# Walking elephant toy with lights and music

**Who it is for**
- Children from three years, who lead it over the floor on a cord.
- Toy shops want a low-priced animal that walks by itself.

**What it does**
- Walks straight ahead on four legs, plays tunes, and flashes one light at the head and one on the back.
- Takes a 2 mm cord at the top of the body.
- Has one switch that a child can work.

**Targets**
- 200,000 a year.
- At most 190 mm long, 85 mm wide and 125 mm high.
- At most 200 g with its cells.
- At least 40 mm/s on a smooth, hard floor with fresh cells.
- 1.5 hours of walking on one set of ordinary alkaline cells.

**Rough play**
- Children hold a foot or force a leg while it walks. Nothing may break, and it must find its gait again by itself.
- Used indoors and kept dry.

**Safety**
- EN 71-1, ASTM F963 and IEC 62115.
- Legs, ears, tail and trim withstand a 90 N pull.
- It survives drops from 850 mm.
- The cells are reached only with a tool, and the fastener stays with the cover.
- A cell put in the wrong way round does no harm.

**Cost and production**
- This is a cheap product, and cost decides between solutions that work.
- Our line should not have to time or adjust anything by hand.
- We are a toy maker with a toolroom, plastics and metal presses, decorating and assembly. Regular suppliers cover castings, turned and rolled parts, textiles, wire goods, electronics, motors and packaging.

**Design reasoning**

## What a step and a rough hand ask for

At the 200 g limit the toy weighs 1.96 N. The hard loads come from the child: 90 N on a leg, an ear, the tail or the trim, and a foot held while the motor runs. The drive must be weak enough to give way, and the legs strong enough to be pulled.

## The main choices

| Choice | Taken | Alternative | Why it loses |
|---|---|---|---|
| Step | Rigid leg on a crank pin, its upper pin in an upright slot | Leg rocking about a fixed hip | The foot hardly lifts, so each sole needs a one-way roller |
| Drive | One motor for both axles | A motor for each axle | About 17 g more, and nothing keeps front and rear in step |
| First reduction | Worm, 24 to 1 | Two spur stages of 4.9 to 1 | One more double gear and pin |
| Cells | Three AAA | Three AA | About 11 mm wider and 34 g heavier: some 85 mm and 199 g, with no margin |
| Body split | Left and right halves | Top and bottom halves | Leg recesses and ear seats would need slides in the mould |

## A stride from a 3 mm crank

The guide pin sits 13 mm above the crank pin, and the sole about 37 mm below it. The foot therefore travels 2 × 3 × (13 + 37)/13 = 23 mm and lifts 6 mm. Diagonal legs step together, so one crank turn gives two strides.

The toe is longer than the heel. Front legs are therefore set 7° toe-up and rear legs 4°, so that a foot lands on its heel and leaves from its toe at nearly the same height.

## One motor, two axles in step

A size 130 motor lies lengthways. Its worm turns a 24-tooth wheel with an 8-tooth pinion. Two 32-tooth idlers each way lead to a 32-tooth gear on each crankshaft. The ratio is 24 × 32/8 = 96, so 7,000 rpm becomes 73 rpm, and the speed without slip is 2 × 23 × 73/60 = 56 mm/s.

Lifting the toy takes at most 1.96 N × 3 mm = 5.9 mN m. The motor gives 0.7 mN m and the train passes on an estimated 0.27 of it: 0.7 × 96 × 0.27 = 18 mN m. That is three times the lifting torque; the rest covers friction and scuffing. At stall it is 70 mN m. The worm wastes most of the power, which I accept for the smaller parts count.

Each crankshaft is 4 mm steel with one ground flat. The crank discs have D-shaped sockets, so the flat sets their pins opposite without a jig. Their 7.2 mm hubs run in 7.4 mm holes of the gear case. Under a blow, the disc's rim crosses 0.3 mm of play and bears on the shell.

## When a child holds the foot

The worm hardly turns backwards. Without a release, 90 N at the sole puts 90 × 50/13 = 346 N on the crank pin and about 1 N m on the axle. The gear teeth would see about 130 N, or 240 MPa, and break.

So each crank gear runs free on its shaft and drives through three dogs. A spring presses it into the left disc with 0.46 N/mm × 7.2 mm = 3.3 N. On 50° flanks at 2.8 mm radius this holds 3.3 × 2.8 × tan 50° = 11 mN m before friction, nearly twice what lifting needs. With grease I estimate 30 mN m, still to be tested.

The dogs stand at 0, 90 and 210°, so they drop home in only one position and the gait returns. The spring sits between gear and right disc and turns with them, so its thrust never reaches the case.

Pulled along the body, the leg's guide pin carries 90 × 37/13 = 256 N at 1.75 mm from its root: about 31 MPa in ABS. The 6 mm acetal crank pin carries 346 N at 2.4 mm: about 40 MPa. Both stay below yield.

## Cells between the legs

The walls of the leg recesses leave 36 mm inside the belly. Three AAA cells at 10.7 mm pitch need a box 34.5 mm wide outside; AA cells need over 43 mm for the cells alone. The box hangs by two lugs in notched ribs of both shells. Posts beside the contacts stop the flat end of a reversed cell 0.4 mm short of the pip.

## Skin, lights and trim

The halves meet in the middle plane. Three screws close rump, neck and trunk. Five 2.2 mm pegs pressed into six-sided sockets hold belly, chest, tail and trunk tip. The cord's eye is moulded half in each shell, with a 3.2 mm hole.

A clear saddle covers a window over the blue lamp, and a clear cap one over the red lamp. Both snap in. Each ear sits in a square seat, which stops it turning on its single screw.

## Materials and processes

At 200,000 a year, moulds and press tools pay for themselves.

| Pieces | Material | Process | What it asks of the shape |
|---|---|---|---|
| Shells, legs | ABS | Injection moulding | Walls of 1.3 to 1.5 mm, draft, open inner sides |
| Gear case, battery box, door, knob | ABS | Injection moulding | Ribs and bosses along the draw |
| Saddle, cap, ears | PC | Injection moulding, polished steel | The cap's gate on a hidden barb |
| Worm, gears, crank discs | Acetal | Injection moulding | Even sections; gates clear of the teeth; low beads in the discs, which strip off their core |
| Crankshafts | Steel 23MnB4 | Headed, hardened, flat ground, nickel plated | One diameter; grooves rolled before hardening |
| Contacts | Steel DC01 | Stamped, nickel plated | 0.3 mm strip; barbs, pips and claws in one tool |
| Clutch springs | Spring steel | Coiled | Closed ends |
| Sound board | FR4 | Etched and soldered | Ends that slide in slots |

Bought in: motor, cells and their conical springs, 28 mm speaker, slide switch, two 5 mm lamps, five 2 × 20 mm gear pins and twelve tapping screws.

## Current and leads

The slide switch carries only the 0.07 A of chip, lamps and speaker. The chip turns the motor on through a MOSFET. A resettable fuse holds 0.25 A and trips by 0.5 A, below the motor's 0.6 A stall. A diode guards the chip against reversed cells. Ten leads are soldered to the board; those from the cells and the blue lamp lie in clips on the gear case, clear of the cranks.

## Assembly and service

1. Set the left gear case over the two shafts in their nest, fill it, grease it, close it, and press on the right crank discs.
2. Lay gearbox, battery box, switch, speaker and board in the left shell, and solder their leads to the board.
3. Press on the right shell and drive three screws.
4. Snap on cap and saddle; screw on legs and ears.
5. Fit cells and door.

The user opens only the battery door. Its screw has a neck that slides in the door, so it stays there.

## Check against the brief

| Target | Verdict |
|---|---|
| 190 × 85 × 125 mm | Met: 170 × 74 × 110 mm, and about 112 mm high at the top of a step |
| 200 g | Met by estimate: 165 g; to be weighed |
| 40 mm/s | 56 mm/s without slip; to be tested |
| Straight ahead | Left and right legs have the same stride; to be tested on the floor |
| 1.5 h | Needs 0.25 A × 1.5 h = 0.38 Ah; to be tested |
| 90 N pull | Leg pins hold along the body; the shell and crank behind them, ears, tail and cap to be tested; outward pull missed until the crank discs hold deeper; trim missed until the front saddle hooks are changed |
| 850 mm drop | To be tested |
| Held or forced foot | To be tested |
| Cord, cell cover | Met: 3.2 mm eye; tool needed, captive screw |
| Reversed cell | Posts and diode provided; to be tested |
| Lights, tunes, switch | Provided; brightness and loudness to be tested |
| Toy standards | To be tested |
| No setting on the line | Met with an assembly nest: it seats each left crank disc, with a hole for the crank pin 3 mm off the middle, so the two shafts can only stand flat down and flat up while the gears mesh |
| Low cost | Not costed |

Weak spots:
- The clutch depends on its grease. Dry, it may stay out of step. Before release, I must work out whether the grease lasts as long as the toy, or else a lighter spring on steeper flanks.
- In mid-stride the toy rocks on two diagonal feet until a third touches, which may cost some stride.
- The crank disc's flange overlaps the shell by only 0.5 mm, and not where the slot opens into the hole. If the disc slipped on its shaft, this alone would hold a leg pulled outwards, and it might come off in a child's hand. So two beads in each disc's socket, 3.8 mm across inside, snap into grooves of the 4 mm shaft. The shaft stretches the socket from 3.95 to 4 mm, so only 0.075 mm of each bead stands in its groove. Alone, they would bear 90 N on 1.4 mm², which gives 90/1.4 = 64 MPa, about yield; with the grip of the press fit I estimate that they let go above 120 N. Their hold is to be tested at 90 N, and they make the discs harder to press on. A pull outwards at the sole asks more: the leg's top can lever on the shell about 15 mm above the crank pin, which puts up to 90 × (37 + 15)/15 = 312 N on the disc. The beads or the flange must become deep enough for that; the model does not have this yet.
- A pull at one front corner of the saddle may load a single hook beyond yield, and the saddle may come off in a child's hand. Before release, both front hooks must become as thick as 90 N at one corner asks, since the motor and the saddle's edge leave little room for width. This makes the saddle stiffer to snap on, and whether the hooks bear that bend is to be worked out.
- The worm wheel has straight teeth, so it leaves its mould easily but touches the worm over a small area. Wear is to be tested.

The model does not yet have the thicker front saddle hooks or the deeper hold of the crank discs.

design.py (build123d, millimetres) builds the pieces and their assembly, and ends with product, the parts list, where each made piece names the folder of its shop programs. Its other words: bodies: what moves as one, the first standing still; joins: how the copies of a body hold; joints: a tree, each at 0 in the pose drawn; holds_by: the pair that keeps a setting, or hand, or load; flexible: thin and springy; loops: pins that close a linkage; couples: gears, screws, belts and cables; springs: their two ends; cables: drawn only; order: each copy with the way it comes from, and how far; show: about six seconds of the product at work; set: formed after fitting; along: threaded on before the wire is fixed; yearly: how many are made in a year; spec: the ratings, loads, sizes and flows of such a product; turn: leaves its place by turning; drives: what moves each axis; balances: it walks, flies, swims or balances. Part 1 of 3:

FILE: design.py
"""A walking toy with lights and music. x points forward, y to its left, z up.

Halves are built as right halves, where "depth" is the distance from the seam; left ones are mirrored.
"""
import math
from functools import cache

from build123d import *


# ---- Axes
CRANK_Z = 38.5  # height of both crankshafts
MID_X = -18  # midway between them
WHEELBASE = 72
THROW = 3  # crank radius
GUIDE = 13  # from the crank pin to the leg's guide pin
SWING = math.degrees(math.asin(THROW / GUIDE))
FRONT_X, REAR_X = MID_X + WHEELBASE / 2, MID_X - WHEELBASE / 2

# ---- Skin of the body
WALL = 1.5
DRAFT = 2  # of the skin at the seam, and of recesses
RIB_DRAFT = 0.6  # of ribs, bosses and hidden walls
SHUT_OFF = 3.2  # of faces where the mould's halves shut on each other
LEAN = math.tan(math.radians(DRAFT))
PAST = 1  # lofts start this far beyond the seam and are trimmed there
FAR = 40  # a depth outside the skin
JAW_Z, BACK_Z, CROWN_Z = 42, 84, 108  # heights just outside the jaw, the back and the head
# Masses: centre x and z; reach back, forward, sideways, down and up; fullness along x, y, down and up (2 is round)
TORSO = (-16, 50.5, 53.5, 51.5, 33, 29.5, 30.3, 2.2, 2.6, 4.6, 2.4)
HEAD_X, HEAD_Z, HEAD_R = 38.3, 79, 27.3
HEAD = (HEAD_X, HEAD_Z, HEAD_R, HEAD_R, 27.8, HEAD_R, HEAD_R, 2, 2, 2, 2)
CHEEKS = (42, 61.5, 20, 21.5, 28.3, 15.5, 15, 2.3, 3.1, 2.2, 2.3)
BELLY_Z = 23.5
BELLY_BLEND, NECK_BLEND, CHEEK_BLEND = 6, 8, 3.5
# Sections of the body, rump to face: a point of the spine, and the angles from there to the back and to the belly
SPINE = [(-40, 50, 179, 181), (-40, 50, 148, 212), (-40, 50, 116, 244), (-32, 50, 94, 266), (-16, 50, 90, 272),
         (-2, 51, 96, 284), (9, 54, 106, 300), (18, 59, 116, 315), (27, 66, 128, 308), (34, 71, 113, 300),
         (39, 73, 82, 305), (42, 73, 50, 318), (44, 72, 22, 337), (44, 72, -2, 356)]
# Trunk, tail, lower lip and tusk, in rows: one edge (x, z), the other edge (x, z), half width
TRUNK = [(56, 83, 55, 56, 17), (62.5, 78.5, 63, 55.5, 13.3), (67.3, 76.3, 70, 56.8, 11), (70.3, 76.6, 77.5, 60.5, 9.4),
         (71.8, 78.2, 83.2, 67.5, 8.1), (72.2, 80.5, 85, 76, 7), (71, 83.7, 82.8, 83, 6.2), (68.4, 88, 78.6, 88.6, 5.4),
         (66.8, 93, 76.6, 92, 4.9), (67, 99, 77.3, 94, 4.8), (69.3, 104, 78.8, 94.8, 4.9), (71.8, 106.2, 79.9, 95.4, 4.7),
         (73.5, 106.3, 80.3, 96.4, 3.4), (74.6, 105.6, 80.2, 97.6, 1.2)]
TRUNK_MOUTH = (85.3, 106.7, 10.3)  # centre and radius of the hollow between the lips of its tip
TAIL = [(-54, 68.5, -56, 58, 4), (-62, 70, -62, 58.5, 4.4), (-70, 69.8, -65, 58, 4.5), (-74.8, 66, -66, 57, 4.5),
        (-75.8, 59, -66.5, 55, 4.4), (-76, 53.5, -66.5, 51.5, 4.1), (-77.6, 51.2, -66.5, 48, 4.7), (-79.8, 47.8, -67, 42.5, 5),
        (-81.4, 45, -73.5, 38.2, 4.8), (-83, 43.2, -79.5, 37.7, 3.5), (-84.5, 41.8, -83.4, 39.2, 1.8), (-85, 41.1, -84.7, 40.2, 0.6)]
TUFT_ROW = 5.2  # the crease between tail and tuft
TUFT_STRANDS = [(40, 5.7, 7.8), (66, 5.8, 9.6), (91, 5.8, 9.6), (116, 6.2, 9.6)]  # grooves: angle round the tuft, rows from and to
LIP = [(52, 61, 52, 51, 11), (57, 60, 57, 49.8, 10.3), (61.5, 58, 61.5, 49.2, 8.6), (64.7, 55.5, 64.7, 49.6, 6),
       (66.3, 54.3, 66.3, 50.7, 3.2), (66.8, 53.2, 66.8, 52, 0.6)]
TUSK = [(55, 71.5, 55, 63, 10), (61, 70.3, 61.5, 63, 10.5), (65, 69.6, 66, 63.5, 8.9), (68.3, 69.7, 70, 65, 7),
        (70.6, 70.5, 72.4, 67.7, 5.3), (71.8, 71.6, 73, 70.6, 3.8), (72.3, 72.4, 72.9, 72.1, 1.5)]
TUSK_FOLD = [(57, 72, 57.3, 62.2, 11.2), (60.5, 71.2, 61, 62.2, 11.4), (62.6, 70.8, 63.3, 62.4, 10.9), (63.6, 69.2, 64.3, 63.8, 8.8)]  # the skin round its root
LIP_CREASE = [(1.5, 72), (2.1, 88), (2.7, 96), (3.3, 94), (3.8, 80), (4.1, 55), (4.2, 25), (4.2, -8)]  # between the lip and the open mouth: row, angle
TUSK_DEPTH, TUSK_FULL = 6, 2.3  # the tusk's arch stands on this plane, inside the trunk; its fullness
EYE_AT, EYE_R, EYE_RISE, EYE_SOCKET = (59.3, -15, 83), 11.5, 0.6, 0.9  # the eyeball's dome, in a flat socket
EYELET_AT, EYELET_R, EYELET_WIRE = (8.6, 82.4), 2.6, 1
GROOVE, VEE_SPREAD = 0.3, 1.5  # depth of grooves; half width over depth of grooves and ridges
# The room in the tail, and the rows that close the rooms in trunk, lip and tusk
TAIL_ROOM = [(-55, 67, -56, 61, 2.4), (-62, 68.4, -62, 61, 2.8), (-69.3, 68.2, -66.8, 60.6, 2.9), (-73.3, 65.2, -69.2, 59.3, 2.9),
             (-74.3, 59, -70, 56.5, 2.8), (-74.5, 53, -70.8, 52.5, 2.4), (-76.4, 49.3, -70.8, 47.5, 3.1), (-78.5, 46, -72, 42, 3.4),
             (-80.4, 43.8, -76, 39.6, 2.8), (-81.8, 42.2, -80, 39.6, 1.5), (-82.3, 41.2, -81.8, 40.4, 0.6)]
TRUNK_END = [(70.2, 102.8, 77.2, 95.9, 3.3), (72, 103.8, 76.6, 97.3, 1.6)]
LIP_END = [(63.8, 54.3, 63.8, 51.1, 4), (65, 53.3, 65, 51.9, 0.8)]
TUSK_END = [(68.3, 68.3, 69.1, 66.4, 5.2), (69.6, 68.6, 70.2, 67.6, 1)]

# ---- Features of the shells
RECESS_DEPTH = 19.5  # floor of the leg recesses
REAR_RECESS = [(-80, 15, 0), (-23.2, 15, 0), (-38, 59, 16), (-58, 59, 8), (-80, 50, 0)]  # corners: x, z, radius
FRONT_RECESS = [(-5.5, 15, 0), (40, 15, 0), (29, 62, 14), (2.5, 62, 14)]
WINDOW_Z, WINDOW_FLARE = 66, 30  # the window under the saddle opens upward from this height, square to the wall
SADDLE_WINDOW = [(-34.3, PAST, 0), (-33.6, -23.5, 7), (-7.4, -23.5, 7), (-6.7, PAST, 0)]  # corners there: x, y, radius
CAP_WINDOW = (29, 43.5, 12)  # x from and to, depth
EAR_AT, EAR_DEPTH = (34, 83.4), 27  # the ear's screw, and the top of its boss
SEAT, SEAT_TURN, SEAT_DEPTH = 13, -8, 21.5  # the square seat of the ear
SCREW_D, SCREW_L, PILOT_D, CLEAR_D = 2.3, 8, 1.8, 2.5  # tapping screws
WELL_D, TUBE_D, BOSS_D = 4.8, 7, 4.6  # a screw's recess, the tube round it, and the boss that it bites in
SCREW_FLOOR = 1.8  # under a screw's head
BODY_SCREWS = [(-42.7, 67.6, 12), (19.5, 73.5, -3.5), (75.7, 71, 0)]  # x, z, and the y at which tube and boss meet; the neck's tube ends short of the motor's tag
EAR_PILOT_DEPTH = 19.7  # the floor of the ear screw's hole
SPIGOT = 1  # a boss enters its tube so far
# Tabs that line up the seam: each stands where a ray from a point (x, z) at an angle meets the wall
SEAM_TABS = [(-40, 50, 125), (-40, 50, 197), (HEAD_X, HEAD_Z, 35), (HEAD_X, HEAD_Z, 145)]
TAB_H, TAB_OUT = 2.4, 1.6  # height over the wall, and length past the seam
# Pegs of the left shell are pressed into sockets of the right one, and keep belly, chest, tail and trunk shut: x, z, and the angle of a web to the wall
SEAM_PEGS = [(-47.9, 27.6, 265), (27.7, 30.3, 310), (31.9, 42.5, 0), (-74.6, 45.3, None), (72.2, 97.5, None)]
PEG_D, PEG_L, PEG_GRIP, SOCKET_D = 2.2, 2.8, 0.09, 4.2  # a socket is six-sided, and the peg crushes its flats
LEAD_IN, MOUTH_L, MOUTH_FLARE = 0.3, 1.5, 28  # chamfer of pegs and bores; length and angle of a slot's mouth
RIB, SHELL_RIB = 1.2, 1.4
PLAY = 0.15  # between moulded pieces that sit in each other
VOICE_SLOTS, VOICE_SLOT = (48.6, 51.4, 54.2), (1.4, 8)  # under the jaw: x; width, half length

# ---- Saddle and cap
LENS_GAP, LENS_WALL, LENS_EDGE = 0.15, 1.9, 1.3  # gap over the skin; wall; wall at the saddle's ends
SADDLE_X = -20
# Cusps of the saddle's scallops, seen from the side
SADDLE_EDGE = [(-44.2, 76.3), (-40.2, 72.6), (-35.7, 69.6), (-30, 68.3), (-23.3, 68), (-16.5, 68), (-9.8, 68.7), (-4.6, 70.8), (-0.3, 74.2), (4, 77.3)]
SADDLE_REAR, SADDLE_FRONT = SADDLE_EDGE[0][0], SADDLE_EDGE[-1][0]
SCALLOP, SADDLE_HEM, OVAL_FULL = 0.75, 1.9, 2.8  # depth of a scallop; the plain strip over them; fullness of the ovals
DIAMOND = (3, 4, 0.8)  # along, across, high
BAND = ((19, 26), (14.6, 21))  # half length and half girth of the two ridges that hold the studs
ROSETTE = ((6.5, 7), (3.4, 3.7))
STUDS, STUD_R, STUD_RISE = 20, 2.1, 0.5
RIDGE_RISE = 0.4
CAP_R, CAP_AHEAD, CAP_HALF, CAP_RIM_R = 27.7, 0.7, 16.3, 1  # radius of its face, and how far its centre lies ahead of the head's; half width
CAP_CENTRE = Vector(HEAD_X + CAP_AHEAD, 0, HEAD_Z + HEAD_R + LENS_GAP + LENS_WALL - CAP_R)
CAP_FOOT_Z = 98  # just under its lowest edge
CAP_BACK = [(22, 0), (23.3, 7), (28, 13), (35, CAP_HALF)]  # half outline, seen from above
CAP_LOBES = [(43, CAP_HALF), (48.6, 14.8), (53.5, 11.2), (49.6, 8.6), (45.3, 7.3), (51.6, 4.6), (57, 0)]
BEAD_PITCH, BEAD_R, BEAD_RISE = 3.5, 1.5, 0.6
BEAD_FIELD = (37, 13.8, 15.2)  # x of its middle, half length, half width
LOBE_BEADS = [(45.6, 12.6), (49.2, 11.6), (48.2, 2.6), (51.8, 0)]
HOOK_BARB, HOOK_NOSE = 0.8, 2.2
# The saddle's stiff rear lug and two front hooks: x of the outer face, the way that the barb looks, y from and to, height of the catch, thickness
SADDLE_HOOKS = [(SADDLE_REAR, -1, -5, 5, 73.6, 2), *[(SADDLE_FRONT, 1, y, y + 6, 71.2, 1.4) for y in (-14, 8)]]
CAP_CATCH_Z, CAP_HOOK_X, CAP_HOOK_W, CAP_HOOK_T = 91.5, 39, 8, 1.8

# ---- Ears
EAR_RIM = [(45.3, 79), (44.7, 86.5), (42.5, 93.7), (38.6, 100.3), (32.7, 105), (26.4, 107.3), (19.5, 107.8), (12.6, 106.3), (7.9, 102.4), (6.1, 97.5),
           (6.5, 91.5), (8.1, 83.8), (10.5, 76.1), (13.2, 68.8), (17.6, 63.9), (23, 62.5), (30.3, 63.3), (37.2, 66.5), (42.7, 72.3)]
EAR_RIM_DEPTH = 30.7  # of the rim's plane, over the screw
EAR_SLOPE = (-math.tan(math.radians(9)), -math.tan(math.radians(2)))  # it flares toward the back and the bottom
EAR_WALL, EAR_BEAD, EAR_PAD = 1.4, 1, 3.6  # wall; radius of the rim's bead; radius of the flat under the screw
FLUTE_FROM, FLUTE_PITCH, FLUTES, FLUTE_DEEP = 122, 33, 3, 1.1  # folds that fan out from the screw: first angle, pitch, count, depth

# ---- Legs. Rows: height over the pivot, heel, toe, depth
LEG_Y = 20.5  # the open inner side
LEG_WALL, LEG_FULL, SOLE_R = 1.3, 2.3, 1.5
FRONT_LEG = [(16.7, -0.6, 2, 0.8), (16.1, -3.2, 4.5, 4), (14.2, -6.4, 7.6, 8.3), (10, -9.9, 10.9, 12.4), (3, -12, 12.4, 15), (-6, -11.7, 11.8, 15),
             (-14, -10.2, 10.6, 13.9), (-21, -9.9, 12.2, 13.9), (-27, -10.6, 16.4, 15.2), (-32, -11.3, 18.7, 16), (-38, -11.2, 18.6, 15.8)]
REAR_LEG = [(16.7, -2.3, 0.7, 0.8), (16.2, -5, 3.6, 4), (14.3, -8.2, 7, 8.3), (10.3, -11, 10.8, 12.5), (3, -12.6, 13.6, 15.3), (-6, -11.4, 14, 15),
            (-14, -10.1, 13, 13.8), (-21, -10.3, 13, 13.8), (-27, -11.2, 15.6, 14.7), (-32, -12, 18, 15.4), (-38, -11.8, 18.2, 15.2)]
LEGS = {"front": (FRONT_LEG, -36.9, 7), "rear": (REAR_LEG, -36.4, 4)}  # rows, sole, forward rake against the guide
TOENAILS, NAIL_ROWS = [(91, 137), (141, 215)], 1.85  # from and to, by the angle round the foot; their height, in rows
LEG_WELL_D, LEG_SEAT, LEG_SCREW_L = 7.4, 6.1, 6  # the recess of the screw, its floor, and the screw
LEG_FLOOR = 1.6  # under the screw's head
GUIDE_D, GUIDE_CORE, GUIDE_OUT, GUIDE_RIB = 5.4, 2.6, 5, 1.6  # the guide pin, its bore, how far it stands out of the leg, and its rib to the hub
GUIDE_FLAT = 0.4  # under the guide pin, where it passes over the crank disc's flange
BRACE_T, BRACE_L = 1, 25  # a triangle of ribs ties hub and guide pin to the leg's front and back wall: thickness, and its base through the hub
RUN = 0.25  # play of moulded pins that run

# ---- Gearbox, about the point midway between the crankshafts
MODULE, GEAR_TEETH, WHEEL_TEETH, PINION_TEETH = 0.5, 32, 24, 8
PINION_SHIFT, BACKLASH, WHEEL_BACKLASH = 0.35, 0.08, 0.12
GEAR_W, GEAR_Y, HUB_Y, HUB_D = 3, 11, 3.5, 4.4  # face width, the gears' left face, the right end of their hubs
PINION_W, PINION_HUB_D, PINION_COLLAR_D = 4.1, 5.4, 3  # its teeth outlast the idlers' end play
WORM_D, WORM_L, WORM_BORE = 5, 9, 7.3  # pitch diameter, length, depth of its bore
WORM_LEAD = math.pi * MODULE
SHAFT_D, PIN_L, RUN_BORE, PRESS_BORE = 2, 20, 2.1, 1.95  # the motor's shaft and the gear pins, and the bores on them
CRANK_D, CRANK_L, CRANK_POINT, CRANK_FLAT = 4, 38, 0.3, 0.5  # the shaft's one flat keys both discs and sets their pins opposite
CRANK_GRIP, CRANK_HUB_D = 0.05, 7.2  # the discs' press on the shaft; their hubs, which are the crank's journals
CRANK_BEARING, CRANK_BOSS_D, CRANK_GEAR_BORE = 7.4, 11.2, 4.1
# Beads in a disc's socket snap into grooves of the shaft: their distances from the seam, the radius to their centres, and the radii of bead and groove
CRANK_RINGS, RING_R, RING_BEAD, RING_GROOVE = (14, 16.5), CRANK_D / 2 + 0.2, 0.3, 0.35
GEAR_GAP = MODULE * GEAR_TEETH + 0.05
PINION_GAP = MODULE * ((GEAR_TEETH + PINION_TEETH) / 2 + PINION_SHIFT)
INNER_IDLER = Vector(9.1, 11.65)  # here the teeth put the front and the rear crank just opposite
CRANK_AT = Vector(WHEELBASE / 2, 0)
_span = CRANK_AT - INNER_IDLER
OUTER_IDLER = INNER_IDLER + _span / 2 + _span.normalized().rotate(Axis.Z, 90) * math.sqrt(GEAR_GAP ** 2 - _span.length ** 2 / 4)
PINION_Z = INNER_IDLER.Y + math.sqrt(PINION_GAP ** 2 - INNER_IDLER.X ** 2)
WORM_Z = PINION_Z + (MODULE * WHEEL_TEETH + WORM_D) / 2
IDLERS = [(way * at.X, at.Y) for way in (1, -1) for at in (INNER_IDLER, OUTER_IDLER)]
GEAR_PINS = IDLERS + [(0, PINION_Z)]
CRANKS = [(way * CRANK_AT.X, 0) for way in (1, -1)]
CASE_WALL, CASE_ROOM_R = 1.2, 9
CASE_DEPTH = {"right": 7.7, "left": 11.5}  # from the split to the plate
END_PLAY = (0.15, 0.4)  # of the gears: to the left, and to the right, where their gates lie
COLLAR, WEB_POCKET = 0.2, 0.8  # a gear's hub stands this far out of its left face; the depth to which both faces are cored
CASE_SCREWS = [(0, 2.6), (-17, 22.2)]
CASE_PEG_L, PIN_FROM = 2.2, -6.3  # pegs that sit in the shells; the y at which the gear pins start
MOTOR_X, WORM_X = 7.3, 5.2  # the can's front, and the worm's near end
WHEEL_Z, WHEEL_HUB = GEAR_Y - GEAR_W / 2, 0.8  # where the worm wheel starts along its pinion; its hub
# Each crank has a clutch. A spring on the shaft presses the gear's dogs into notches in the left disc's hub, and seats on the right disc's, so its thrust never reaches the case.
# Greased, it slips at about 30 mN m: over three times what an axle needs, and under what stalls the motor. The uneven dogs drop in once a turn, so the stride comes back
# The flanks are steep and the spring light: out of their notches the dogs drag too little to turn the crank, and run on until they are home
DOG_ANGLES, DOG_RADII, DOG_TIP, DOG_H, DOG_RAMP, DOG_GAP = (0, 90, 210), (2.2, 3.4), 0.5, 0.7, 50, 0.1  # the gap keeps the dogs on their flanks
NOTCH_MOUTH = (1, 0.15)  # length and depth of the shallow ramps by which a dog leaves a notch that isn't its own
SPRING_WIRE, SPRING_D, SPRING_COILS, SPRING_FREE = 0.5, 6, 8, 22
MOTOR_RIBS = (-2.3, 2.8)  # ribs that bear on the can's left flat, from its axis
BLUE_LED_AT, LED_D, LED_FLANGE = (-8.5, 31), 5, (5.8, 1)
DISC_Y = GEAR_Y + COLLAR + DOG_GAP  # the inner end of a disc's hub
SPRING_L = HUB_Y + DISC_Y
DISC_D, DISC_FACE_Y, DISC_T, DISC_PLAY = 12.4, 20.2, 2, 0.3  # under a blow, its rim crosses the play and bears on the shell
CRANK_PIN_D, CRANK_NECK_D = 6, 4.6  # the leg runs on the pin; the neck only carries the screw
FLANGE_D, FLANGE_Y, FLANGE_T, CRANK_END_PLAY = 14, 15.8, 1.2, 0.2
# Clips for the leads on the right case: x, z, and the way that the leads run
LEAD_CLIPS, CLIP_L, CLIP_H, CLIP_GAP = [(9, 7, 90), (9, 17, 90), (-8, 26.5, 0), (19, 24, 0), (30, 24, 0)], 3, 2.6, 1.8
CRANK_PIN_TOP = LEG_Y + LEG_SEAT + 0.3

# ---- Battery box for three AAA cells, IEC LR03
CELL_D, CELL_L, CELL_PITCH, CELL_Z = 10.3, 44.3, 10.7, 30.2
BOX_WALL, BOX_Z, BOX_LUG_Z, BOX_CEILING = 1.2, 23.3, 27.6, 35.6
BOX_L, BOX_W = 48, 3 * CELL_PITCH  # inside
BOX_RIBS, BOX_LUG = (-23, -8), 4.5  # x of the shells' ribs that hold its lugs; how far these stand out
CONTACT_POSTS = ((-17, -14.6), (3.9, 6.8), (14.6, 17))  # y from and to, at the rear wall
POST_T = 1.4  # the posts stand 0.4 before the pips: a cell's button reaches its pip, the flat end of a reversed cell doesn't
DOOR_T, DOOR_SCREW_X, DOOR_SEAT_Z, DOOR_BOSS_Z, DOOR_TAB_W = 1.4, 10.6, 19, 16.9, 15
# The door's screw is captive: its neck slides in a web of the door, and its whole thread draws back into a pocket above the web
DOOR_SCREW_L, CAPTIVE_WEB, CAPTIVE_HOLE, CAPTIVE_POCKET = 10, 1.2, 1.9, 2.7
CAPTIVE_NECK = (1.6, BOX_Z + DOOR_T - DOOR_SEAT_Z)
TONGUE_L, TONGUE_W, TONGUE_T = 3.3, 12, 1.2  # the door's tongue lies on a bar behind the box's wall
BAR_Z, BAR_W, BAR_T = BOX_Z + DOOR_T - TONGUE_T - 0.05, TONGUE_W + 4, 2
STRIP, CONTACT_W, CONTACT_H, CONTACT_R, TAG_R = 0.3, 9.2, 10.4, 0.4, 0.6  # the last two: corner radii
PIP_D, PIP_H = 2.4, 0.7  # the embossed pip that a cell's button bears on
CLAW_ROOT, CLAW_W, CLAW_L, CLAW_CURL = 3.7, 1.2, 1.8, 0.42  # two claws are lanced upright, then curled shut round a spring's first coil
BARB_L, BARB_TIP, BARB_OUT = 1.6, 0.4, 0.24  # barbs on both edges bite into the box's slots
CONE_WIRE, CONE_RADII = 0.5, (3.25, 2.3, 1.3)  # the conical spring: its first coil, past the claws, and its last coil
CONE_L = BOX_L - 0.1 - 2 * STRIP - PIP_H - CELL_L + 0.2  # drawn 0.2 into the cell; cells of 43.5 to 44.5 get 3.5 to 6.5 N
TAG_AT, TAG_W, TAG_L, TAG_HOLE, TAG_EYE = 2.4, 2.4, 4, 1, 2.6  # the eye's height over the plate's edge

# ---- Electrics
VOICE_X, SPEAKER_Z, BOARD_Z = 44, 60.5, 70  # speaker and board lie one above the other in the head
BOARD_L, BOARD_W, BOARD_NECK, BOARD_T = 27, 27, 23.6, 1.2
HOLDER_X, HOLDER_DEPTH = 12.6, 0.3  # the slotted ribs that guide both: from their middle, and from the seam
LEAD_D, LEAD_WAY = 0.9, (63.8, 67.8, 10.4)  # the gap for the leads between both slots: z from and to, depth
RED_LED_AT, LED_PITCH, LED_HOLE = (-0.8, 0), 2.54, 0.9
# Where the leads are soldered to the board: plus, minus
WIRE_PADS = {"supply": ((-9.8, 5.4), (-9.8, 9)), "motor": ((-9.8, 1.8), (-9.8, -1.8)), "lamp": ((-9.8, -9), (-9.8, -5.4)),
             "switch": ((-5.4, 11.4), (-1.8, 11.4)), "speaker": ((3.8, -11.4), (0.2, -11.4))}
SWITCH_X, SWITCH_Z = 41, 49.4  # the face that its lever stands out of
SWITCH_L, SWITCH_W, SWITCH_H, SWITCH_TRAVEL, SWITCH_PITCH = 8.5, 3.7, 3.5, 2, 2.5
LEVER = (2, 1.5, 5)
KNOB, KNOB_WINGS, KNOB_DROP, KNOB_PLAY = (4.6, 4, 7), 7.2, 0.4, 0.35  # its wings keep it in the shells; the play lies past each end of its travel
MOTOR_D, MOTOR_FLATS, MOTOR_L, MOTOR_CAP, MOTOR_SHAFT_L = 20.1, 15.1, 25, 5, 9  # size 130
MOTOR_BOSS, MOTOR_BOSS_L, MOTOR_TAG_R, MOTOR_TAG_L = 6.1, 1.6, 6.6, 3
SPEAKER_D, SPEAKER_H, SPEAKER_RIM, SPEAKER_GASKET = 28, 5, 2, 0.6
SPEAKER_TRAY, SPEAKER_FLOOR, SPEAKER_CUP = 2.6, 22, 13.5
CASE_BACK, CASE_FRONT, CASE_TOP = -15.5, MOTOR_X + MOTOR_L + CASE_WALL + 0.1, WORM_Z + 5.2  # of the gear case's motor house

UP = (Align.CENTER, Align.CENTER, Align.MIN)
DOWN = (Align.CENTER, Align.CENTER, Align.MAX)


# ======== Drafted features
def side_plane(depth):
    return Plane.XZ.offset(depth)


def grown(face, by):
    return Face(face.outer_wire().offset_2d(by, Kind.INTERSECTION))


def drafted(face, start, end, angle=RIB_DRAFT, plane=Plane.XZ):
    """An outline, true at the depth start, drawn to the depth end; it grows by the angle on the way, or shrinks if that is negative."""
    if angle > 0:
        face, start, end = grown(face, abs(end - start) * math.tan(math.radians(angle))), end, start
    face, way = plane.offset(start) * face, plane.z_dir * (end - start)
    return Solid.extrude_taper(face if face.normal_at().dot(way) > 0 else -face, way, abs(angle)) if angle else Solid.extrude(face, way)


def post(x, z, d, start, end, angle=RIB_DRAFT, plane=Plane.XZ):
    """A boss or core pin of diameter d at the depth start."""
    at = Plane(plane.from_local_coords((x, z, start)), x_dir=plane.x_dir, z_dir=plane.z_dir * math.copysign(1, end - start))
    long = abs(end - start)
    return Solid.make_cone(d / 2, d / 2 + long * math.tan(math.radians(angle)), long, at) if angle else Solid.make_cylinder(d / 2, long, at)


def pad(x0, x1, z0, z1, start, end, angle=RIB_DRAFT, plane=Plane.XZ):
    """A rib or pocket with four drafted sides."""
    return drafted(Pos((x0 + x1) / 2, (z0 + z1) / 2) * oblong(abs(x1 - x0), abs(z1 - z0)), start, end, angle, plane)


def mouth(x, z, d, at, way, plane=Plane.XZ):
    """The lead-in of a bore that opens at the depth at, toward way."""
    return post(x, z, d - 0.02, at - way * LEAD_IN, at + way * 0.02, 45, plane)


def outline(corners):
    """A polygon whose corners (x, y, radius) are rounded."""
    with BuildSketch() as sketch:
        Polygon(*[c[:2] for c in corners], align=None)
        for x, y, radius in corners:
            if radius:
                fillet(sketch.vertices().sort_by_distance((x, y, 0))[0], radius)
    return sketch.face()


def oblong(w, h, radius=0):
    return outline([(x * w / 2, y * h / 2, radius) for x, y in ((-1, -1), (1, -1), (1, 1), (-1, 1))])


def hexagon(across):
    with BuildSketch() as sketch:
        RegularPolygon(across / 2, 6, major_radius=False)
    return sketch.face()


def right_of(solid, y=0):
    return solid.split(side_plane(-y), Keep.TOP)


def vee(points, normals, high, closed=False):
    """A V-shaped bar along points of a surface: a ridge of that height, or the cutter of a groove if it is negative."""
    path = Edge.make_spline(points, periodic=closed)
    sides = [path.tangent_at(path.param_at_point(p)).cross(n).normalized() * (2 * VEE_SPREAD * abs(high)) for p, n in zip(points, normals)]
    rails = [curve([p + n * up + s * out for p, n, s in zip(points, normals, sides)], closed) for up, out in ((high, 0), (-high, 1), (-high, -1))]
    faces = [Face.make_surface_from_curves(rails[k - 1], rails[k]) for k in range(3)]
    return Solid(Shell(faces + [Face(Wire.make_polygon([rail @ end for rail in rails])) for end in (() if closed else (0, 1))]))


# ======== Sculpted bodies
def between(rows, s):
    """The row at place s of a smooth curve through the rows."""
    k = min(int(s), len(rows) - 2)
    b, c, t = rows[k], rows[k + 1], s - k
    a = rows[k - 1] if k else [2 * p - q for p, q in zip(b, c)]
    d = rows[k + 2] if k + 2 < len(rows) else [2 * q - p for p, q in zip(b, c)]
    return [q + t * (r - p) / 2 + t * t * (p - 2.5 * q + 2 * r - u / 2) + t ** 3 * (1.5 * (q - r) + (u - p) / 2) for p, q, r, u in zip(a, b, c, d)]


def glide(rows, steps):
    return [between(rows, k / steps) for k in range(steps * (len(rows) - 1) + 1)]


def off_mass(point, mass):
    """How far a point lies outside a rounded mass."""
    x, z, back, front, wide, down, up, along, across, below, above = mass
    dx, dz = point[0] - x, point[2] - z
    terms = ((abs(dx), front if dx > 0 else back, along), (abs(point[1]), wide, across), (abs(dz), *((up, above) if dz > 0 else (down, below))))
    level = sum((d / r) ** n for d, r, n in terms)
    return across * (level - level ** (1 - 1 / across)) / (math.hypot(*(n * (d / r) ** (n - 1) / r for d, r, n in terms)) + 1e-9)


def blend(a, b, radius):
    return min(a, b) - max(radius - abs(a - b), 0) ** 3 / (6 * radius ** 2)


def off_skin(point):
    """How far a point lies outside the right half of the body: torso, head and cheeks, blended and drafted."""
    torso = -blend(-off_mass(point, TORSO), point[2] - BELLY_Z, BELLY_BLEND)
    return blend(torso, blend(off_mass(point, HEAD), off_mass(point, CHEEKS), CHEEK_BLEND), NECK_BLEND) - LEAN * point[1]


def reach(start, way, lift=0):
    """Where a ray from inside comes out, lift above the skin."""
    near, far = 0, 64
    for _ in range(20):
        t = (near + far) / 2
        point = [s + t * w for s, w in zip(start, way)]
        near, far = (t, far) if off_skin(point) < lift else (near, t)
    return Vector(point)


def curve(points, closed=False):
    return Edge.make_spline(points, periodic=closed, parameters=list(range(len(points) + closed)))


def arch(points):
    """A section through the points, shut by its chord."""
    return Wire([curve(points), Edge.make_line(points[-1], points[0])])


def hull(wall=0, seam=0):
    """Half of torso, neck, head and cheeks as one surface through their sections; with a wall, the room inside."""
    sections = []
    for x, z, top, bottom in glide(SPINE, 5):
        axis, cone = math.radians(top + bottom) / 2, math.radians(bottom - top) / 2
        ahead, across = math.cos(cone), math.sin(cone)
        ways = [(ahead * math.cos(axis) + across * math.cos(t) * math.sin(axis), -across * math.sin(t), ahead * math.sin(axis) - across * math.cos(t) * math.cos(axis))
                for t in (k * math.pi / 36 for k in range(37))]
        sections.append(Wire([curve([reach((x, PAST, z), way, -wall) for way in ways])]))
    block = pad(-100, 100, 0, 120, -seam, FAR, 0)
    parts = block.split(Shell.make_loft(sections).face(), Keep.ALL)
    return min(parts, key=lambda part: part.volume)


def on_row(row, angle, lift=0, full=2):
    """A point on a row's half oval, which bulges from the seam and leans in for draft."""
    a, b = Vector(row[0], 0, row[1]), Vector(row[2], 0, row[3])
    half, deep = (a - b).length / 2 + lift, row[4] + lift
    c, s = math.cos(math.radians(angle)), math.sin(math.radians(angle))
    size = (abs(c) ** full + abs(s) ** full) ** (-1 / full)
    return (a + b) / 2 + (a - b).normalized() * ((half - min(LEAN * deep, half / 4) * size * s) * size * c) - Vector(0, deep * size * s, 0)


def limb(rows, full=2, over=12):
    """A half round loft through rows; its sections run on over degrees past the seam."""
    return Solid.make_loft([arch([on_row(row, -over + (180 + 2 * over) * k / 14, 0, full) for k in range(15)]) for row in glide(rows, 2)])


def groove(rows, path, full=2):
    """The cutter of a groove in a limb, along places (row, angle)."""
    at = lambda s, angle, lift=0: on_row(between(rows, s), angle, lift, full)
    normals = [(at(s + 0.01, a) - at(s - 0.01, a)).cross(at(s, a + 1) - at(s, a - 1)).normalized() for s, a in path]
    return vee([at(*place) for place in path], [n * math.copysign(1, n.dot(at(*place, 1) - at(*place))) for n, place in zip(normals, path)], -GROOVE)


def hollow(rows, wall):
    """The rows of the room inside a limb."""
    inner = []
    for k, row in enumerate(rows):
        run = [q - p for p, q in zip(between(rows, max(k - 0.2, 0)), between(rows, min(k + 0.2, len(rows) - 1)))]
        a, b = Vector(row[:2]), Vector(row[2:4])
        turn = math.copysign(90, Vector(run[0] + run[2], run[1] + run[3]).cross(b - a).Z)
        a, b = a + Vector(run[:2]).normalized().rotate(Axis.Z, turn) * wall, b - Vector(run[2:4]).normalized().rotate(Axis.Z, turn) * wall
        ahead = math.hypot(run[0] + run[2], run[1] + run[3]) / 2
        inner.append((a.X, a.Y, b.X, b.Y, row[4] - wall * min(math.hypot(1, run[4] / ahead), 1.1) * (1 if abs(run[4]) < 0.8 * ahead else ahead / math.hypot(ahead, run[4]) + 0.15)))
    return inner


# ======== Body shells
def ear_seat(size):
    return Pos(EAR_AT) * Rot(0, 0, SEAT_TURN) * oblong(size, size, size / 2 - 5)


def seam_tab(x, z, angle, inner, outer):
    """A rib's outline, square to the seam, between two distances from the wall's inner face."""
    way = Vector(1, 0).rotate(Axis.Z, angle)
    wall = reach((x, 0, z), (way.X, 0, way.Y), -WALL)
    slope = [off_skin((wall.X + dx, 0, wall.Z + dz)) + WALL for dx, dz in ((0.1, 0), (0, 0.1))]
    return Pos(wall.X, wall.Z) * Rot(0, 0, math.degrees(math.atan2(slope[1], slope[0]))) * Pos((inner + outer) / 2, 0) * oblong(outer - inner, SHELL_RIB)


def tail():
    with BuildPart() as part:
        add(limb(TAIL))
        add(groove(TAIL, [(TUFT_ROW, angle) for angle in range(-6, 170, 16)]), mode=Mode.SUBTRACT)
        for angle, start, end in TUFT_STRANDS:
            add(groove(TAIL, [(start + (end - start) * k / 8, angle) for k in range(9)]), mode=Mode.SUBTRACT)
    return part.part


@cache
def shell_skin():
    """The outside of a half body, solid."""
    gaze = (Vector(EYE_AT) - (HEAD_X, 0, HEAD_Z)).normalized()
    eye = Plane(reach((HEAD_X, 0, HEAD_Z), gaze), z_dir=gaze)
    with BuildPart() as skin:
        add(hull())
        # Eye
        add(post(0, 0, 1.6 * EYE_R, -EYE_SOCKET, EYE_RISE, 0, eye), mode=Mode.SUBTRACT)
        add(Solid.make_sphere(EYE_R, eye.offset(EYE_RISE - EYE_R), angle1=56))
        # Trunk, tail, lip, tusk and the leash's eyelet
        for part in (limb(TRUNK), tail(), limb(LIP) - groove(LIP, LIP_CREASE)):
            add(right_of(part))
        add(post(*TRUNK_MOUTH[:2], 2 * TRUNK_MOUTH[2], -PAST, TRUNK_MOUTH[2], DRAFT), mode=Mode.SUBTRACT)
        add(Pos(0, -TUSK_DEPTH, 0) * limb(TUSK, TUSK_FULL, 0))
        add(Pos(0, -TUSK_DEPTH - 0.1, 0) * limb(TUSK_FOLD, TUSK_FULL, 0))
        add(right_of(Pos(EYELET_AT[0], -0.3, EYELET_AT[1]) * Solid.make_torus(EYELET_R, EYELET_WIRE, Plane.XZ)))
        # Recesses for the legs
        for corners in (REAR_RECESS, FRONT_RECESS):
            add(drafted(outline(corners), RECESS_DEPTH, FAR, DRAFT), mode=Mode.SUBTRACT)
        # The ear's seat and screw boss
        add(drafted(ear_seat(SEAT + 2 * PLAY), SEAT_DEPTH, FAR, 1), mode=Mode.SUBTRACT)
        add(post(*EAR_AT, BOSS_D + 0.4, EAR_DEPTH, SEAT_DEPTH, 1))
        add(post(*EAR_AT, PILOT_D, EAR_PILOT_DEPTH, FAR, 0), mode=Mode.SUBTRACT)
    return skin.part


def rib(x, z0, z1, start, end=FAR):
    """An upright rib of a shell at x, from the depth start to the wall."""
    return pad(x - SHELL_RIB / 2, x + SHELL_RIB / 2, z0, z1, start, end)


def opening(x0, x1, z0, z1, depth, angle=RIB_DRAFT):
    """A notch or window, open to the seam."""
    return pad(x0, x1, z0, z1, depth, -PAST, angle)


def guide_slot(x0, x1, z0, z1, depth, start):
    """A slot in a rib that ends at the depth start, with a flared mouth."""
    return pad(x0, x1, z0, z1, depth, start - 0.2, 0.5) + pad(x0 + 0.1, x1 - 0.1, z0 + 0.01, z1 - 0.01, start + MOUTH_L, start - 0.1, MOUTH_FLARE)


@cache
def shell_hollow():
    """The room in a half body, with the ribs and openings that both halves share."""
    box_l, box_w = BOX_L / 2 + BOX_WALL + PLAY, BOX_W / 2 + BOX_WALL + PLAY
    floor_out, floor_in = RECESS_DEPTH + PAST, RECESS_DEPTH - WALL - PAST
    with BuildPart() as room:
        add(hull(WALL, 0.1))
        for rows in (hollow(TRUNK, WALL)[:10] + TRUNK_END, TAIL_ROOM, hollow(LIP, WALL)[:3] + LIP_END):
            add(right_of(limb(rows), 0.1))
        add(Pos(0, -TUSK_DEPTH, 0) * limb(hollow(TUSK, WALL)[:3] + TUSK_END, TUSK_FULL, 0))
        # Walls behind the leg recesses and the ear's seat
        for corners in (REAR_RECESS, FRONT_RECESS):
            add(drafted(grown(outline(corners), WALL), RECESS_DEPTH - WALL, FAR, DRAFT), mode=Mode.SUBTRACT)
        add(drafted(ear_seat(SEAT + 2 * PLAY + 2 * WALL), SEAT_DEPTH - WALL, FAR, 1), mode=Mode.SUBTRACT)
        add(post(*EAR_AT, BOSS_D, EAR_PILOT_DEPTH - RIB, SEAT_DEPTH, 1), mode=Mode.SUBTRACT)
        # Holes for the crank discs, and slots for the legs' guide pins
        top = GUIDE + THROW + GUIDE_D / 2 + 0.3
        slot = Pos(0, CRANK_Z + top / 2) * oblong(GUIDE_D + RUN, top, GUIDE_D / 2 - 0.2)
        for x in (REAR_X, FRONT_X):
            add(post(x, CRANK_Z, DISC_D + 2 * DISC_PLAY, floor_out, floor_in, 0.5))
            add(drafted(Pos(x, 0) * slot, floor_out, floor_in, 0))
        # Notched ribs for the battery box; openings for the box, its screw boss and its bar
        add([rib(x, BELLY_Z - 2, BOX_LUG_Z + 6, box_w + 0.1) for x in BOX_RIBS], mode=Mode.SUBTRACT)
        add([guide_slot(x - 1.2, x + 1.2, BOX_LUG_Z - 0.05, BOX_LUG_Z + BOX_WALL + 0.1, box_w + BOX_LUG + 0.2, box_w + 0.1) for x in BOX_RIBS])
        add(opening(MID_X - box_l, MID_X + box_l, BELLY_Z - 3, BOX_LUG_Z + 2, box_w))
        add(opening(MID_X, DOOR_SCREW_X + BOSS_D / 2 + 2 * PLAY, BELLY_Z - 2, BOX_LUG_Z + 2.5, BOSS_D / 2 + 2 * PLAY))
        add(opening(MID_X - BOX_L / 2 - TONGUE_L - 2 * PLAY, MID_X, BELLY_Z - 2.5, BOX_LUG_Z + 0.5, BAR_W / 2 + 2 * PLAY))
        # Slotted ribs guide the speaker's rim and the board from the seam on, and the leads pass between them
        rim = math.sqrt((SPEAKER_D / 2) ** 2 - (HOLDER_X - RIB / 2) ** 2)
        for x in (VOICE_X - HOLDER_X, VOICE_X + HOLDER_X):
            add(pad(x - RIB / 2, x + RIB / 2, SPEAKER_Z - 2.2, BOARD_Z + BOARD_T + 2.2, HOLDER_DEPTH, FAR, 0.5), mode=Mode.SUBTRACT)
            for z, thick, depth in ((SPEAKER_Z, SPEAKER_GASKET + 0.5, rim), (BOARD_Z, BOARD_T, BOARD_NECK / 2)):
                add(guide_slot(x - 1.2, x + 1.2, z - 0.05, z + thick + 0.1, depth + PLAY, HOLDER_DEPTH))
        add(pad(VOICE_X - HOLDER_X - 1.2, VOICE_X - HOLDER_X + 1.2, *LEAD_WAY, HOLDER_DEPTH - 0.2, 0.5))
        # Pocket for the switch, and slots for its knob and the sound
        ends, travel = (SWITCH_L + 0.2) / 2, (KNOB[0] + SWITCH_TRAVEL) / 2 + KNOB_PLAY
        for way in (-1, 1):
            add(pad(SWITCH_X + way * (ends - 0.6), SWITCH_X + way * (ends + SHELL_RIB), JAW_Z, SWITCH_Z + SWITCH_H + 0.6, -PAST, 25), mode=Mode.SUBTRACT)
            add(pad(SWITCH_X + way * (ends - 1.1), SWITCH_X + way * (ends + SHELL_RIB + 0.1), SWITCH_Z + SWITCH_H - 0.1, SWITCH_Z + SWITCH_H + WALL, -PAST, 25), mode=Mode.SUBTRACT)
        add(opening(SWITCH_X - ends, SWITCH_X + ends, SWITCH_Z - 0.05, SWITCH_Z + SWITCH_H + 0.05, SWITCH_W / 2 + 0.1))
        add(opening(SWITCH_X - ends, SWITCH_X + ends, SWITCH_Z - 0.05, SWITCH_Z + SWITCH_H + 0.05, 2 * LEAD_IN, MOUTH_FLARE))
        add(opening(SWITCH_X - travel, SWITCH_X + travel, JAW_Z - PAST, SWITCH_Z - 0.5, KNOB[1] / 2 + RUN))
        add([opening(x - VOICE_SLOT[0] / 2, x + VOICE_SLOT[0] / 2, JAW_Z, SWITCH_Z + SWITCH_H, VOICE_SLOT[1]) for x in VOICE_SLOTS])
        # Window under the saddle, ribs that its hooks catch under, and notches for the hooks
        add(drafted(outline(SADDLE_WINDOW), WINDOW_Z, BACK_Z, WINDOW_FLARE, Plane.XY))
        for x, way, y0, y1, catch, _ in SADDLE_HOOKS[::2]:
            add(rib(x + way * (PLAY + SHELL_RIB / 2), catch + PLAY, BACK_Z, y0, 28), mode=Mode.SUBTRACT)
            add(opening(x - way * 8, x + way * 0.1, catch + 0.5, BACK_Z, y1 + PLAY, 0.5))
        # The same for the cap
        add(opening(*CAP_WINDOW[:2], CAP_CATCH_Z, CROWN_Z, CAP_WINDOW[2], DRAFT))
        half = CAP_HOOK_W / 2
        add(pad(CAP_HOOK_X - half, CAP_HOOK_X + half, CAP_CATCH_Z + 0.1, CAP_CATCH_Z + 0.1 + SHELL_RIB, CAP_HALF + PLAY, 26), mode=Mode.SUBTRACT)
        for way in (-1, 1):
            add(rib(CAP_HOOK_X + way * (half - SHELL_RIB), CAP_CATCH_Z + 1, CROWN_Z - 6, CAP_HALF + PLAY, 26), mode=Mode.SUBTRACT)
        add(opening(CAP_HOOK_X - half - PLAY, CAP_HOOK_X + half + PLAY, CAP_CATCH_Z + 4.5, CROWN_Z + PAST, CAP_HALF + PLAY))
    return room.part


def spigot_seat(x, z, meet):
    """The end of a screw tube takes the tip of its boss."""
    return post(x, z, BOSS_D + PLAY, -meet, -meet - SPIGOT - 0.1, 12)


def pilot(x, z, start, end):
    """The hole in a screw boss of the left half."""
    return post(x, z, PILOT_D + 0.08, start - PAST, end, -0.3)


@cache
def shell_room(side):
    """The room in one half, less its screw bosses, its pegs or their sockets, and the sockets for the gearbox."""
    plate = CASE_DEPTH[side] + CASE_WALL + 0.1
    with BuildPart() as room:
        add(shell_hollow())
        for way in (-1, 1):
            at = (MID_X + way * OUTER_IDLER.X, CRANK_Z + OUTER_IDLER.Y)
            add(post(*at, TUBE_D + 0.2, plate, RECESS_DEPTH), mode=Mode.SUBTRACT)
            add(post(*at, BOSS_D + PLAY, plate - 1, RECESS_DEPTH - WALL, -0.5))
            add(mouth(*at, BOSS_D + PLAY, plate, -1))
        for x, z, meet in BODY_SCREWS:
            if side == "right":
                add(post(x, z, TUBE_D, -meet - SPIGOT, FAR), mode=Mode.SUBTRACT)
                if meet < 0:
                    add(spigot_seat(x, z, meet))
            else:
                add(post(x, z, BOSS_D, meet or -PAST, FAR, 0.5), mode=Mode.SUBTRACT)
                wall = -reach((x, 0, z), (0, -1, 0), -WALL - 0.1).Y if meet else 0
                add(pilot(x, z, meet, max(wall, meet + SCREW_L - SCREW_FLOOR + 0.7)))
        for x, z, angle in SEAM_PEGS:
            if side == "right":
                add(post(x, z, SOCKET_D - (0 if angle is not None else 0.2), -PAST, RECESS_DEPTH), mode=Mode.SUBTRACT)
                add([drafted(Pos(x, z) * hexagon(PEG_D - PEG_GRIP), -PAST, PEG_L + 0.3, 0), mouth(x, z, PEG_D - PEG_GRIP - 0.1, 0, -1)])
                wall = -reach((x, 0, z), (0, -1, 0), -WALL - PEG_D / 2).Y
                if wall > 2 * PEG_L:
                    add(post(x, z, PEG_D - 0.2, PEG_L, wall, -0.5))
            else:
                add(post(x, z, PEG_D + 0.3, -PAST, RECESS_DEPTH), mode=Mode.SUBTRACT)
                if angle is not None:
                    add(drafted(Pos(x, z) * Rot(0, 0, angle) * Pos(1.5, 0) * oblong(3, SHELL_RIB), -PAST, RECESS_DEPTH), mode=Mode.SUBTRACT)
        if side == "left":
            for tab in SEAM_TABS:
                add(drafted(seam_tab(*tab, -TAB_H, 1), -PAST, FAR / 2), mode=Mode.SUBTRACT)
    return room.part


def shell_posts(side):
    """What stands beyond the seam: the right half's screw tube; the left half's screw boss, tabs and pegs."""
    if side == "right":
        return [post(x, z, TUBE_D, -meet - SPIGOT, 0) - spigot_seat(x, z, meet) for x, z, meet in BODY_SCREWS if meet > 0]
    bosses = [post(x, z, BOSS_D, meet, 0, 0.5) - pilot(x, z, meet, PAST) for x, z, meet in BODY_SCREWS if meet < 0]
    pegs = [post(x, z, PEG_D, 0, LEAD_IN - PEG_L, 0) + post(x, z, PEG_D, LEAD_IN - PEG_L, -PEG_L, -30) for x, z, _ in SEAM_PEGS]
    return bosses + pegs + [drafted(seam_tab(*tab, 0.1 - TAB_H, -PLAY), 0, -TAB_OUT, -8) for tab in SEAM_TABS]


def screw_wells():
    """The right half's screw recesses and holes."""
    return [post(x, z, WELL_D, SCREW_FLOOR - meet, FAR, 0.5) + post(x, z, CLEAR_D, -meet, SCREW_FLOOR - meet, 0) for x, z, meet in BODY_SCREWS]


def make_right_shell():
    with BuildPart() as shell:
        add(shell_skin())
        add(shell_room("right"), mode=Mode.SUBTRACT)
        add(shell_posts("right"))
        add(screw_wells(), mode=Mode.SUBTRACT)
    return shell.part


def make_left_shell():
    with BuildPart() as shell:
        add(shell_skin())
        add(shell_room("left"), mode=Mode.SUBTRACT)
        add(shell_posts("left"))
        mirror(about=Plane.XZ, mode=Mode.REPLACE)
    return shell.part


# ======== Legs
def leg_rows(kind):
    return [(heel, z, toe, z, deep) for z, heel, toe, deep in LEGS[kind][0]]

def sole_plane(z):
    return Plane((0, 0, z), x_dir=(1, 0, 0), z_dir=(0, math.sin(math.radians(1)), math.cos(math.radians(1))))


def guide_at(kind):
    rake = math.radians(LEGS[kind][2])
    return GUIDE * math.sin(rake), GUIDE * math.cos(rake)


@cache
def leg_skin(kind):
    rows, sole = leg_rows(kind), LEGS[kind][1]
    with BuildPart() as skin:
        add(limb(rows, LEG_FULL))
        split(bisect_by=sole_plane(sole))
        fillet(skin.faces().sort_by(Axis.Z)[0].edges().sort_by(SortBy.LENGTH)[-1], SOLE_R)
        split(bisect_by=Plane.XZ)
        for start, end in TOENAILS:
            turns = [math.pi * k / 12 for k in range(13)]
            path = [(len(rows) - 1 - NAIL_ROWS * math.sin(t) ** 0.85, (start + end) / 2 - (end - start) / 2 * math.cos(t)) for t in turns]
            add(groove(rows, [place for place in path if place[1] < 192], LEG_FULL), mode=Mode.SUBTRACT)
        add(post(0, 0, LEG_WELL_D, LEG_SEAT, FAR, 1), mode=Mode.SUBTRACT)
    return skin.part


@cache
def leg_room(kind):
    sole, guide = LEGS[kind][1], guide_at(kind)
    with BuildPart() as room:
        add(limb(hollow(leg_rows(kind), LEG_WALL), LEG_FULL))
        split(bisect_by=sole_plane(sole + LEG_WALL))
        split(bisect_by=side_plane(-0.05))
        add(post(0, 0, LEG_WELL_D + 2 * LEG_WALL - 0.2, LEG_SEAT - LEG_FLOOR, 20, 1), mode=Mode.SUBTRACT)
        add(post(0, 0, CRANK_PIN_D + RUN + 2 * LEG_WALL + 0.2, -PAST, LEG_SEAT), mode=Mode.SUBTRACT)
        add(post(*guide, GUIDE_D + 0.8, -PAST, 20), mode=Mode.SUBTRACT)
        add(drafted(Rot(0, 0, -LEGS[kind][2]) * Pos(0, 11) * oblong(GUIDE_RIB, 16), 0.3, 20, 0.5), mode=Mode.SUBTRACT)
        add(pad(-RIB / 2, RIB / 2, sole, -3, 9, 20, 0.5), mode=Mode.SUBTRACT)
        brace = outline([(-BRACE_L / 2, 0, 0), (BRACE_L / 2, 0, 0), (*guide, 0)])
        add(drafted(grown(brace, BRACE_T / 2), 0.3, 20, 0.5) - drafted(grown(brace, -BRACE_T / 2), 0.3, 20, -0.5), mode=Mode.SUBTRACT)
        add([post(0, 0, CRANK_PIN_D + RUN - 0.1, LEG_SEAT - LEG_FLOOR, -PAST, 0.5), mouth(0, 0, CRANK_PIN_D + RUN, 0, -1)])
        add(post(0, 0, CRANK_NECK_D + 2 * RUN, LEG_SEAT + 0.5, 0, 0))
    return room.part


def guide_pin(kind):
    """It widens at its root, has a lead-in, and reaches so far through its slot that it stays in it when the foot is pressed inward."""
    at, root = guide_at(kind), -0.35
    flat = Rot(0, 0, -LEGS[kind][2]) * Pos(0, GUIDE - GUIDE_D / 2) * oblong(GUIDE_D, 2 * GUIDE_FLAT)
    with BuildPart() as pin:
        add(post(*at, GUIDE_D, root, -GUIDE_OUT, -0.5))
        chamfer(pin.faces().sort_by(Axis.Y)[-1].edges(), LEAD_IN)
        add(drafted(flat, root, -GUIDE_OUT, 0.5), mode=Mode.SUBTRACT)
        add(post(*at, GUIDE_D, root, 0, 45))
    return pin.part


def guide_core(kind):
    return post(*guide_at(kind), GUIDE_CORE, -GUIDE_OUT, 6, -1)


@cache
def leg(kind):
    with BuildPart() as part:
        add(leg_skin(kind))
        add(leg_room(kind), mode=Mode.SUBTRACT)
        add(guide_pin(kind))
        add(guide_core(kind), mode=Mode.SUBTRACT)
    return part.part


def mirrored(piece):
    with BuildPart() as part:
        add(piece)
        mirror(about=Plane.XZ, mode=Mode.REPLACE)
    return part.part


def make_right_front_leg():
    return leg("front")


def make_left_front_leg():
    return mirrored(leg("front"))


def make_right_rear_leg():
    return leg("rear")


def make_left_rear_leg():
    return mirrored(leg("rear"))


# ======== Saddle and cap
def over_back(x, angle, lift):
    """A point above the back, at an angle from upright."""
    point = reach((x, 0, TORSO[1]), (0, -abs(math.sin(angle)), math.cos(angle)), lift)
    return Vector(point.X, math.copysign(point.Y, angle), point.Z)


def saddle_inside(x, angle):
    return over_back(x, angle, LENS_GAP)


def saddle_outside(x, angle):
    return over_back(x, angle, LENS_GAP + LENS_WALL - (LENS_WALL - LENS_EDGE) * ((x - SADDLE_X) / (SADDLE_FRONT - SADDLE_X)) ** 6)


def on_saddle(x, girth, lift=0):
    """Point and normal of the saddle's face, girth mm round from its crest."""
    angle = girth / (TORSO[6] + 3)
    normal = (saddle_outside(x + 1, angle) - saddle_outside(x - 1, angle)).cross(saddle_outside(x, angle + 0.06) - saddle_outside(x, angle - 0.06)).normalized()
    return saddle_outside(x, angle) + normal * lift, normal


def saddle_form(face):
    """The solid under the saddle's inside or outside."""
    first, last = SADDLE_REAR - PAST, SADDLE_FRONT + PAST
    return Solid.make_loft([arch([face(first + (last - first) * i / 12, math.radians(9 * k)) for k in range(-9, 10)]) for i in range(13)])


def saddle_region(flare=-0.7):
    """All that lies above the saddle's scalloped edge; its ends lean out by the flare."""
    with BuildSketch() as edge:
        with BuildLine():
            for a, b in zip(SADDLE_EDGE, SADDLE_EDGE[1:]):
                SagittaArc(a, b, -SCALLOP)
            Polyline(SADDLE_EDGE[-1], (SADDLE_FRONT + flare, 100), (SADDLE_REAR - flare, 100), SADDLE_EDGE[0])
        make_face()
    return drafted(edge.face(), -FAR - 10, FAR + 10, 0)


def oval_level(x, girth, half):
    return (abs((x - SADDLE_X) / half[0]) ** OVAL_FULL + abs(girth / half[1]) ** OVAL_FULL) ** (1 / OVAL_FULL)


def saddle_oval(half, count):
    """Evenly spaced places (x, girth) on an oval round the saddle's middle."""
    turns = [2 * math.pi * k / 48 for k in range(48)]
    rays = [(half[0] * math.sin(t), half[1] * math.cos(t)) for t in turns]
    ring = Edge.make_spline([Vector(u, v) / oval_level(SADDLE_X + u, v, half) for u, v in rays], periodic=True)
    return [(SADDLE_X + p.X, p.Y) for p in (ring @ (k / count) for k in range(count))]


def saddle_cuts():
    """Diamonds, ridges and studs on the saddle's face."""
    along, across, high = DIAMOND
    shapes = [vee(*zip(*[on_saddle(*place) for place in saddle_oval(half, 28)]), RIDGE_RISE, True) for half in BAND + ROSETTE]
    for place in saddle_oval([(a + b) / 2 for a, b in zip(*BAND)], STUDS):
        point, normal = on_saddle(*place, STUD_RISE - STUD_R)
        shapes.append(Solid.make_sphere(STUD_R, Plane(point, z_dir=normal), angle1=35))
    base = [Vector(along / 2 - 0.04, 0), Vector(0, across / 2 - 0.05), Vector(0.04 - along / 2, 0), Vector(0, 0.05 - across / 2)]
    diamond = Solid(Shell([Face(Wire.make_polygon(base))] + [Face(Wire.make_polygon([base[k - 1], base[k], (0, 0, high)])) for k in range(4)]))
    for row in range(-17, 18):
        for column in range(-8, 9):
            x, girth = SADDLE_X + along * (column + row % 2 / 2), across * row / 2
            tips = [(x + tip.X, girth + tip.Y) for tip in base]
            sides = lambda half, margin: [oval_level(*tip, [h + margin for h in half]) > 1 for tip in tips]
            if not (all(sides(BAND[0], -0.45)) or (not any(sides(BAND[1], 0.45)) and all(sides(ROSETTE[0], -0.45)))):
                continue
            point, normal = on_saddle(x, girth, -0.13)
            edge = [a[1] + (b[1] - a[1]) * (x - a[0]) / (b[0] - a[0]) for a, b in zip(SADDLE_EDGE, SADDLE_EDGE[1:]) if a[0] <= x < b[0]]
            if edge and SADDLE_REAR + 1.6 < x < SADDLE_FRONT - 1.6 and point.Z > edge[0] + SADDLE_HEM:
                shapes.append(Plane(point, x_dir=Vector(1, 0, 0) - normal * normal.X, z_dir=normal) * diamond)
    return shapes


def hook(face, way, top, catch, start, end, thick, plane, rise=0):
    """A snap hook. Its outer face stands at face and looks toward way; its barb bears upward at catch."""
    corners = [(-0.1, top), (0, catch), (HOOK_BARB, catch), (HOOK_BARB, catch - 0.4), (-0.3, catch - HOOK_NOSE), (-thick + 0.1, catch - HOOK_NOSE), (-thick - 0.15, top + rise)]
    with BuildPart() as arm:
        add(drafted(outline([(face + way * u, z, 0) for u, z in corners]), start - PAST, end + PAST, 0, plane))
        add(pad(face - 3, face + 3, start, end, -top - rise - PAST, HOOK_NOSE + PAST - catch, -SHUT_OFF, Plane((0, 0, 0), plane.x_dir, (0, 0, -1))), mode=Mode.INTERSECT)
    return arm.part


@cache
def saddle_hooks():
    """Each ends in the middle of the lens's wall."""
    middle = saddle_form(lambda x, angle: over_back(x, angle, LENS_GAP + LENS_EDGE / 2))
    return [hook(x, way, on_saddle(x, 0)[0].Z, catch, -y1, -y0, thick, Plane.XZ) & middle for x, way, y0, y1, catch, thick in SADDLE_HOOKS]


@cache
def saddle_skin():
    with BuildPart() as skin:
        add(saddle_form(saddle_outside))
        add(saddle_region(), mode=Mode.INTERSECT)
        add(saddle_cuts())
    return skin.part


def make_saddle():
    with BuildPart() as saddle:
        add(saddle_skin())
        add(saddle_form(saddle_inside), mode=Mode.SUBTRACT)
        add(saddle_hooks())
    return saddle.part


def ball(centre, radius):
    return Solid.make_sphere(radius, Plane(centre, x_dir=(0, 0, -1), z_dir=(0, 1, 0)))


def cap_inside():
    return ball((HEAD_X, 0, HEAD_Z), HEAD_R + LENS_GAP)


def cap_outline():
    with BuildSketch() as plan:
        with BuildLine():
            Spline(*CAP_BACK, tangents=((0, 1), (1, 0)))
            Line(CAP_BACK[-1], CAP_LOBES[0])
            for k in (0, 2, 4):
                ThreePointArc(*CAP_LOBES[k:k + 3])
            mirror(about=Plane.XZ)
        make_face()
        for x, y in (CAP_LOBES[2], CAP_LOBES[4], CAP_LOBES[6]):
            fillet(sorted(plan.vertices(), key=lambda v: math.hypot(v.X - x, abs(v.Y) - y))[:2 if y else 1], CAP_RIM_R + 0.1)
    return plan.face()


def cap_beads():
    places = [(x, way * y) for x, y in LOBE_BEADS for way in ((1, -1) if y else (1,))]
    middle, long, wide = BEAD_FIELD
    for row in range(-4, 5):
        for column in range(-5, 4):
            x, y = HEAD_X - 1 + BEAD_PITCH * (column + row % 2 / 2), BEAD_PITCH * 0.95 * row
            if math.hypot((x - middle) / long, y / wide) < 1 and x < CAP_LOBES[4][0] - (BEAD_R if abs(row) > 1 else 0.3):
                places.append((x, y))
    normals = [Vector(x - CAP_CENTRE.X, y, math.sqrt(CAP_R ** 2 - (x - CAP_CENTRE.X) ** 2 - y ** 2)) / CAP_R for x, y in places]
    return [Solid.make_sphere(BEAD_R, Plane(CAP_CENTRE + normal * (CAP_R + BEAD_RISE - BEAD_R), z_dir=normal), angle1=15) for normal in normals]


def cap_hooks():
    top = HEAD_Z + math.sqrt((HEAD_R + 0.7) ** 2 - CAP_HALF ** 2)
    return [hook(way * CAP_HALF, way, top, CAP_CATCH_Z, CAP_HOOK_X - CAP_HOOK_W / 2, CAP_HOOK_X + CAP_HOOK_W / 2, CAP_HOOK_T, Plane.YZ, 0.8 * CAP_HOOK_T) for way in (-1, 1)]
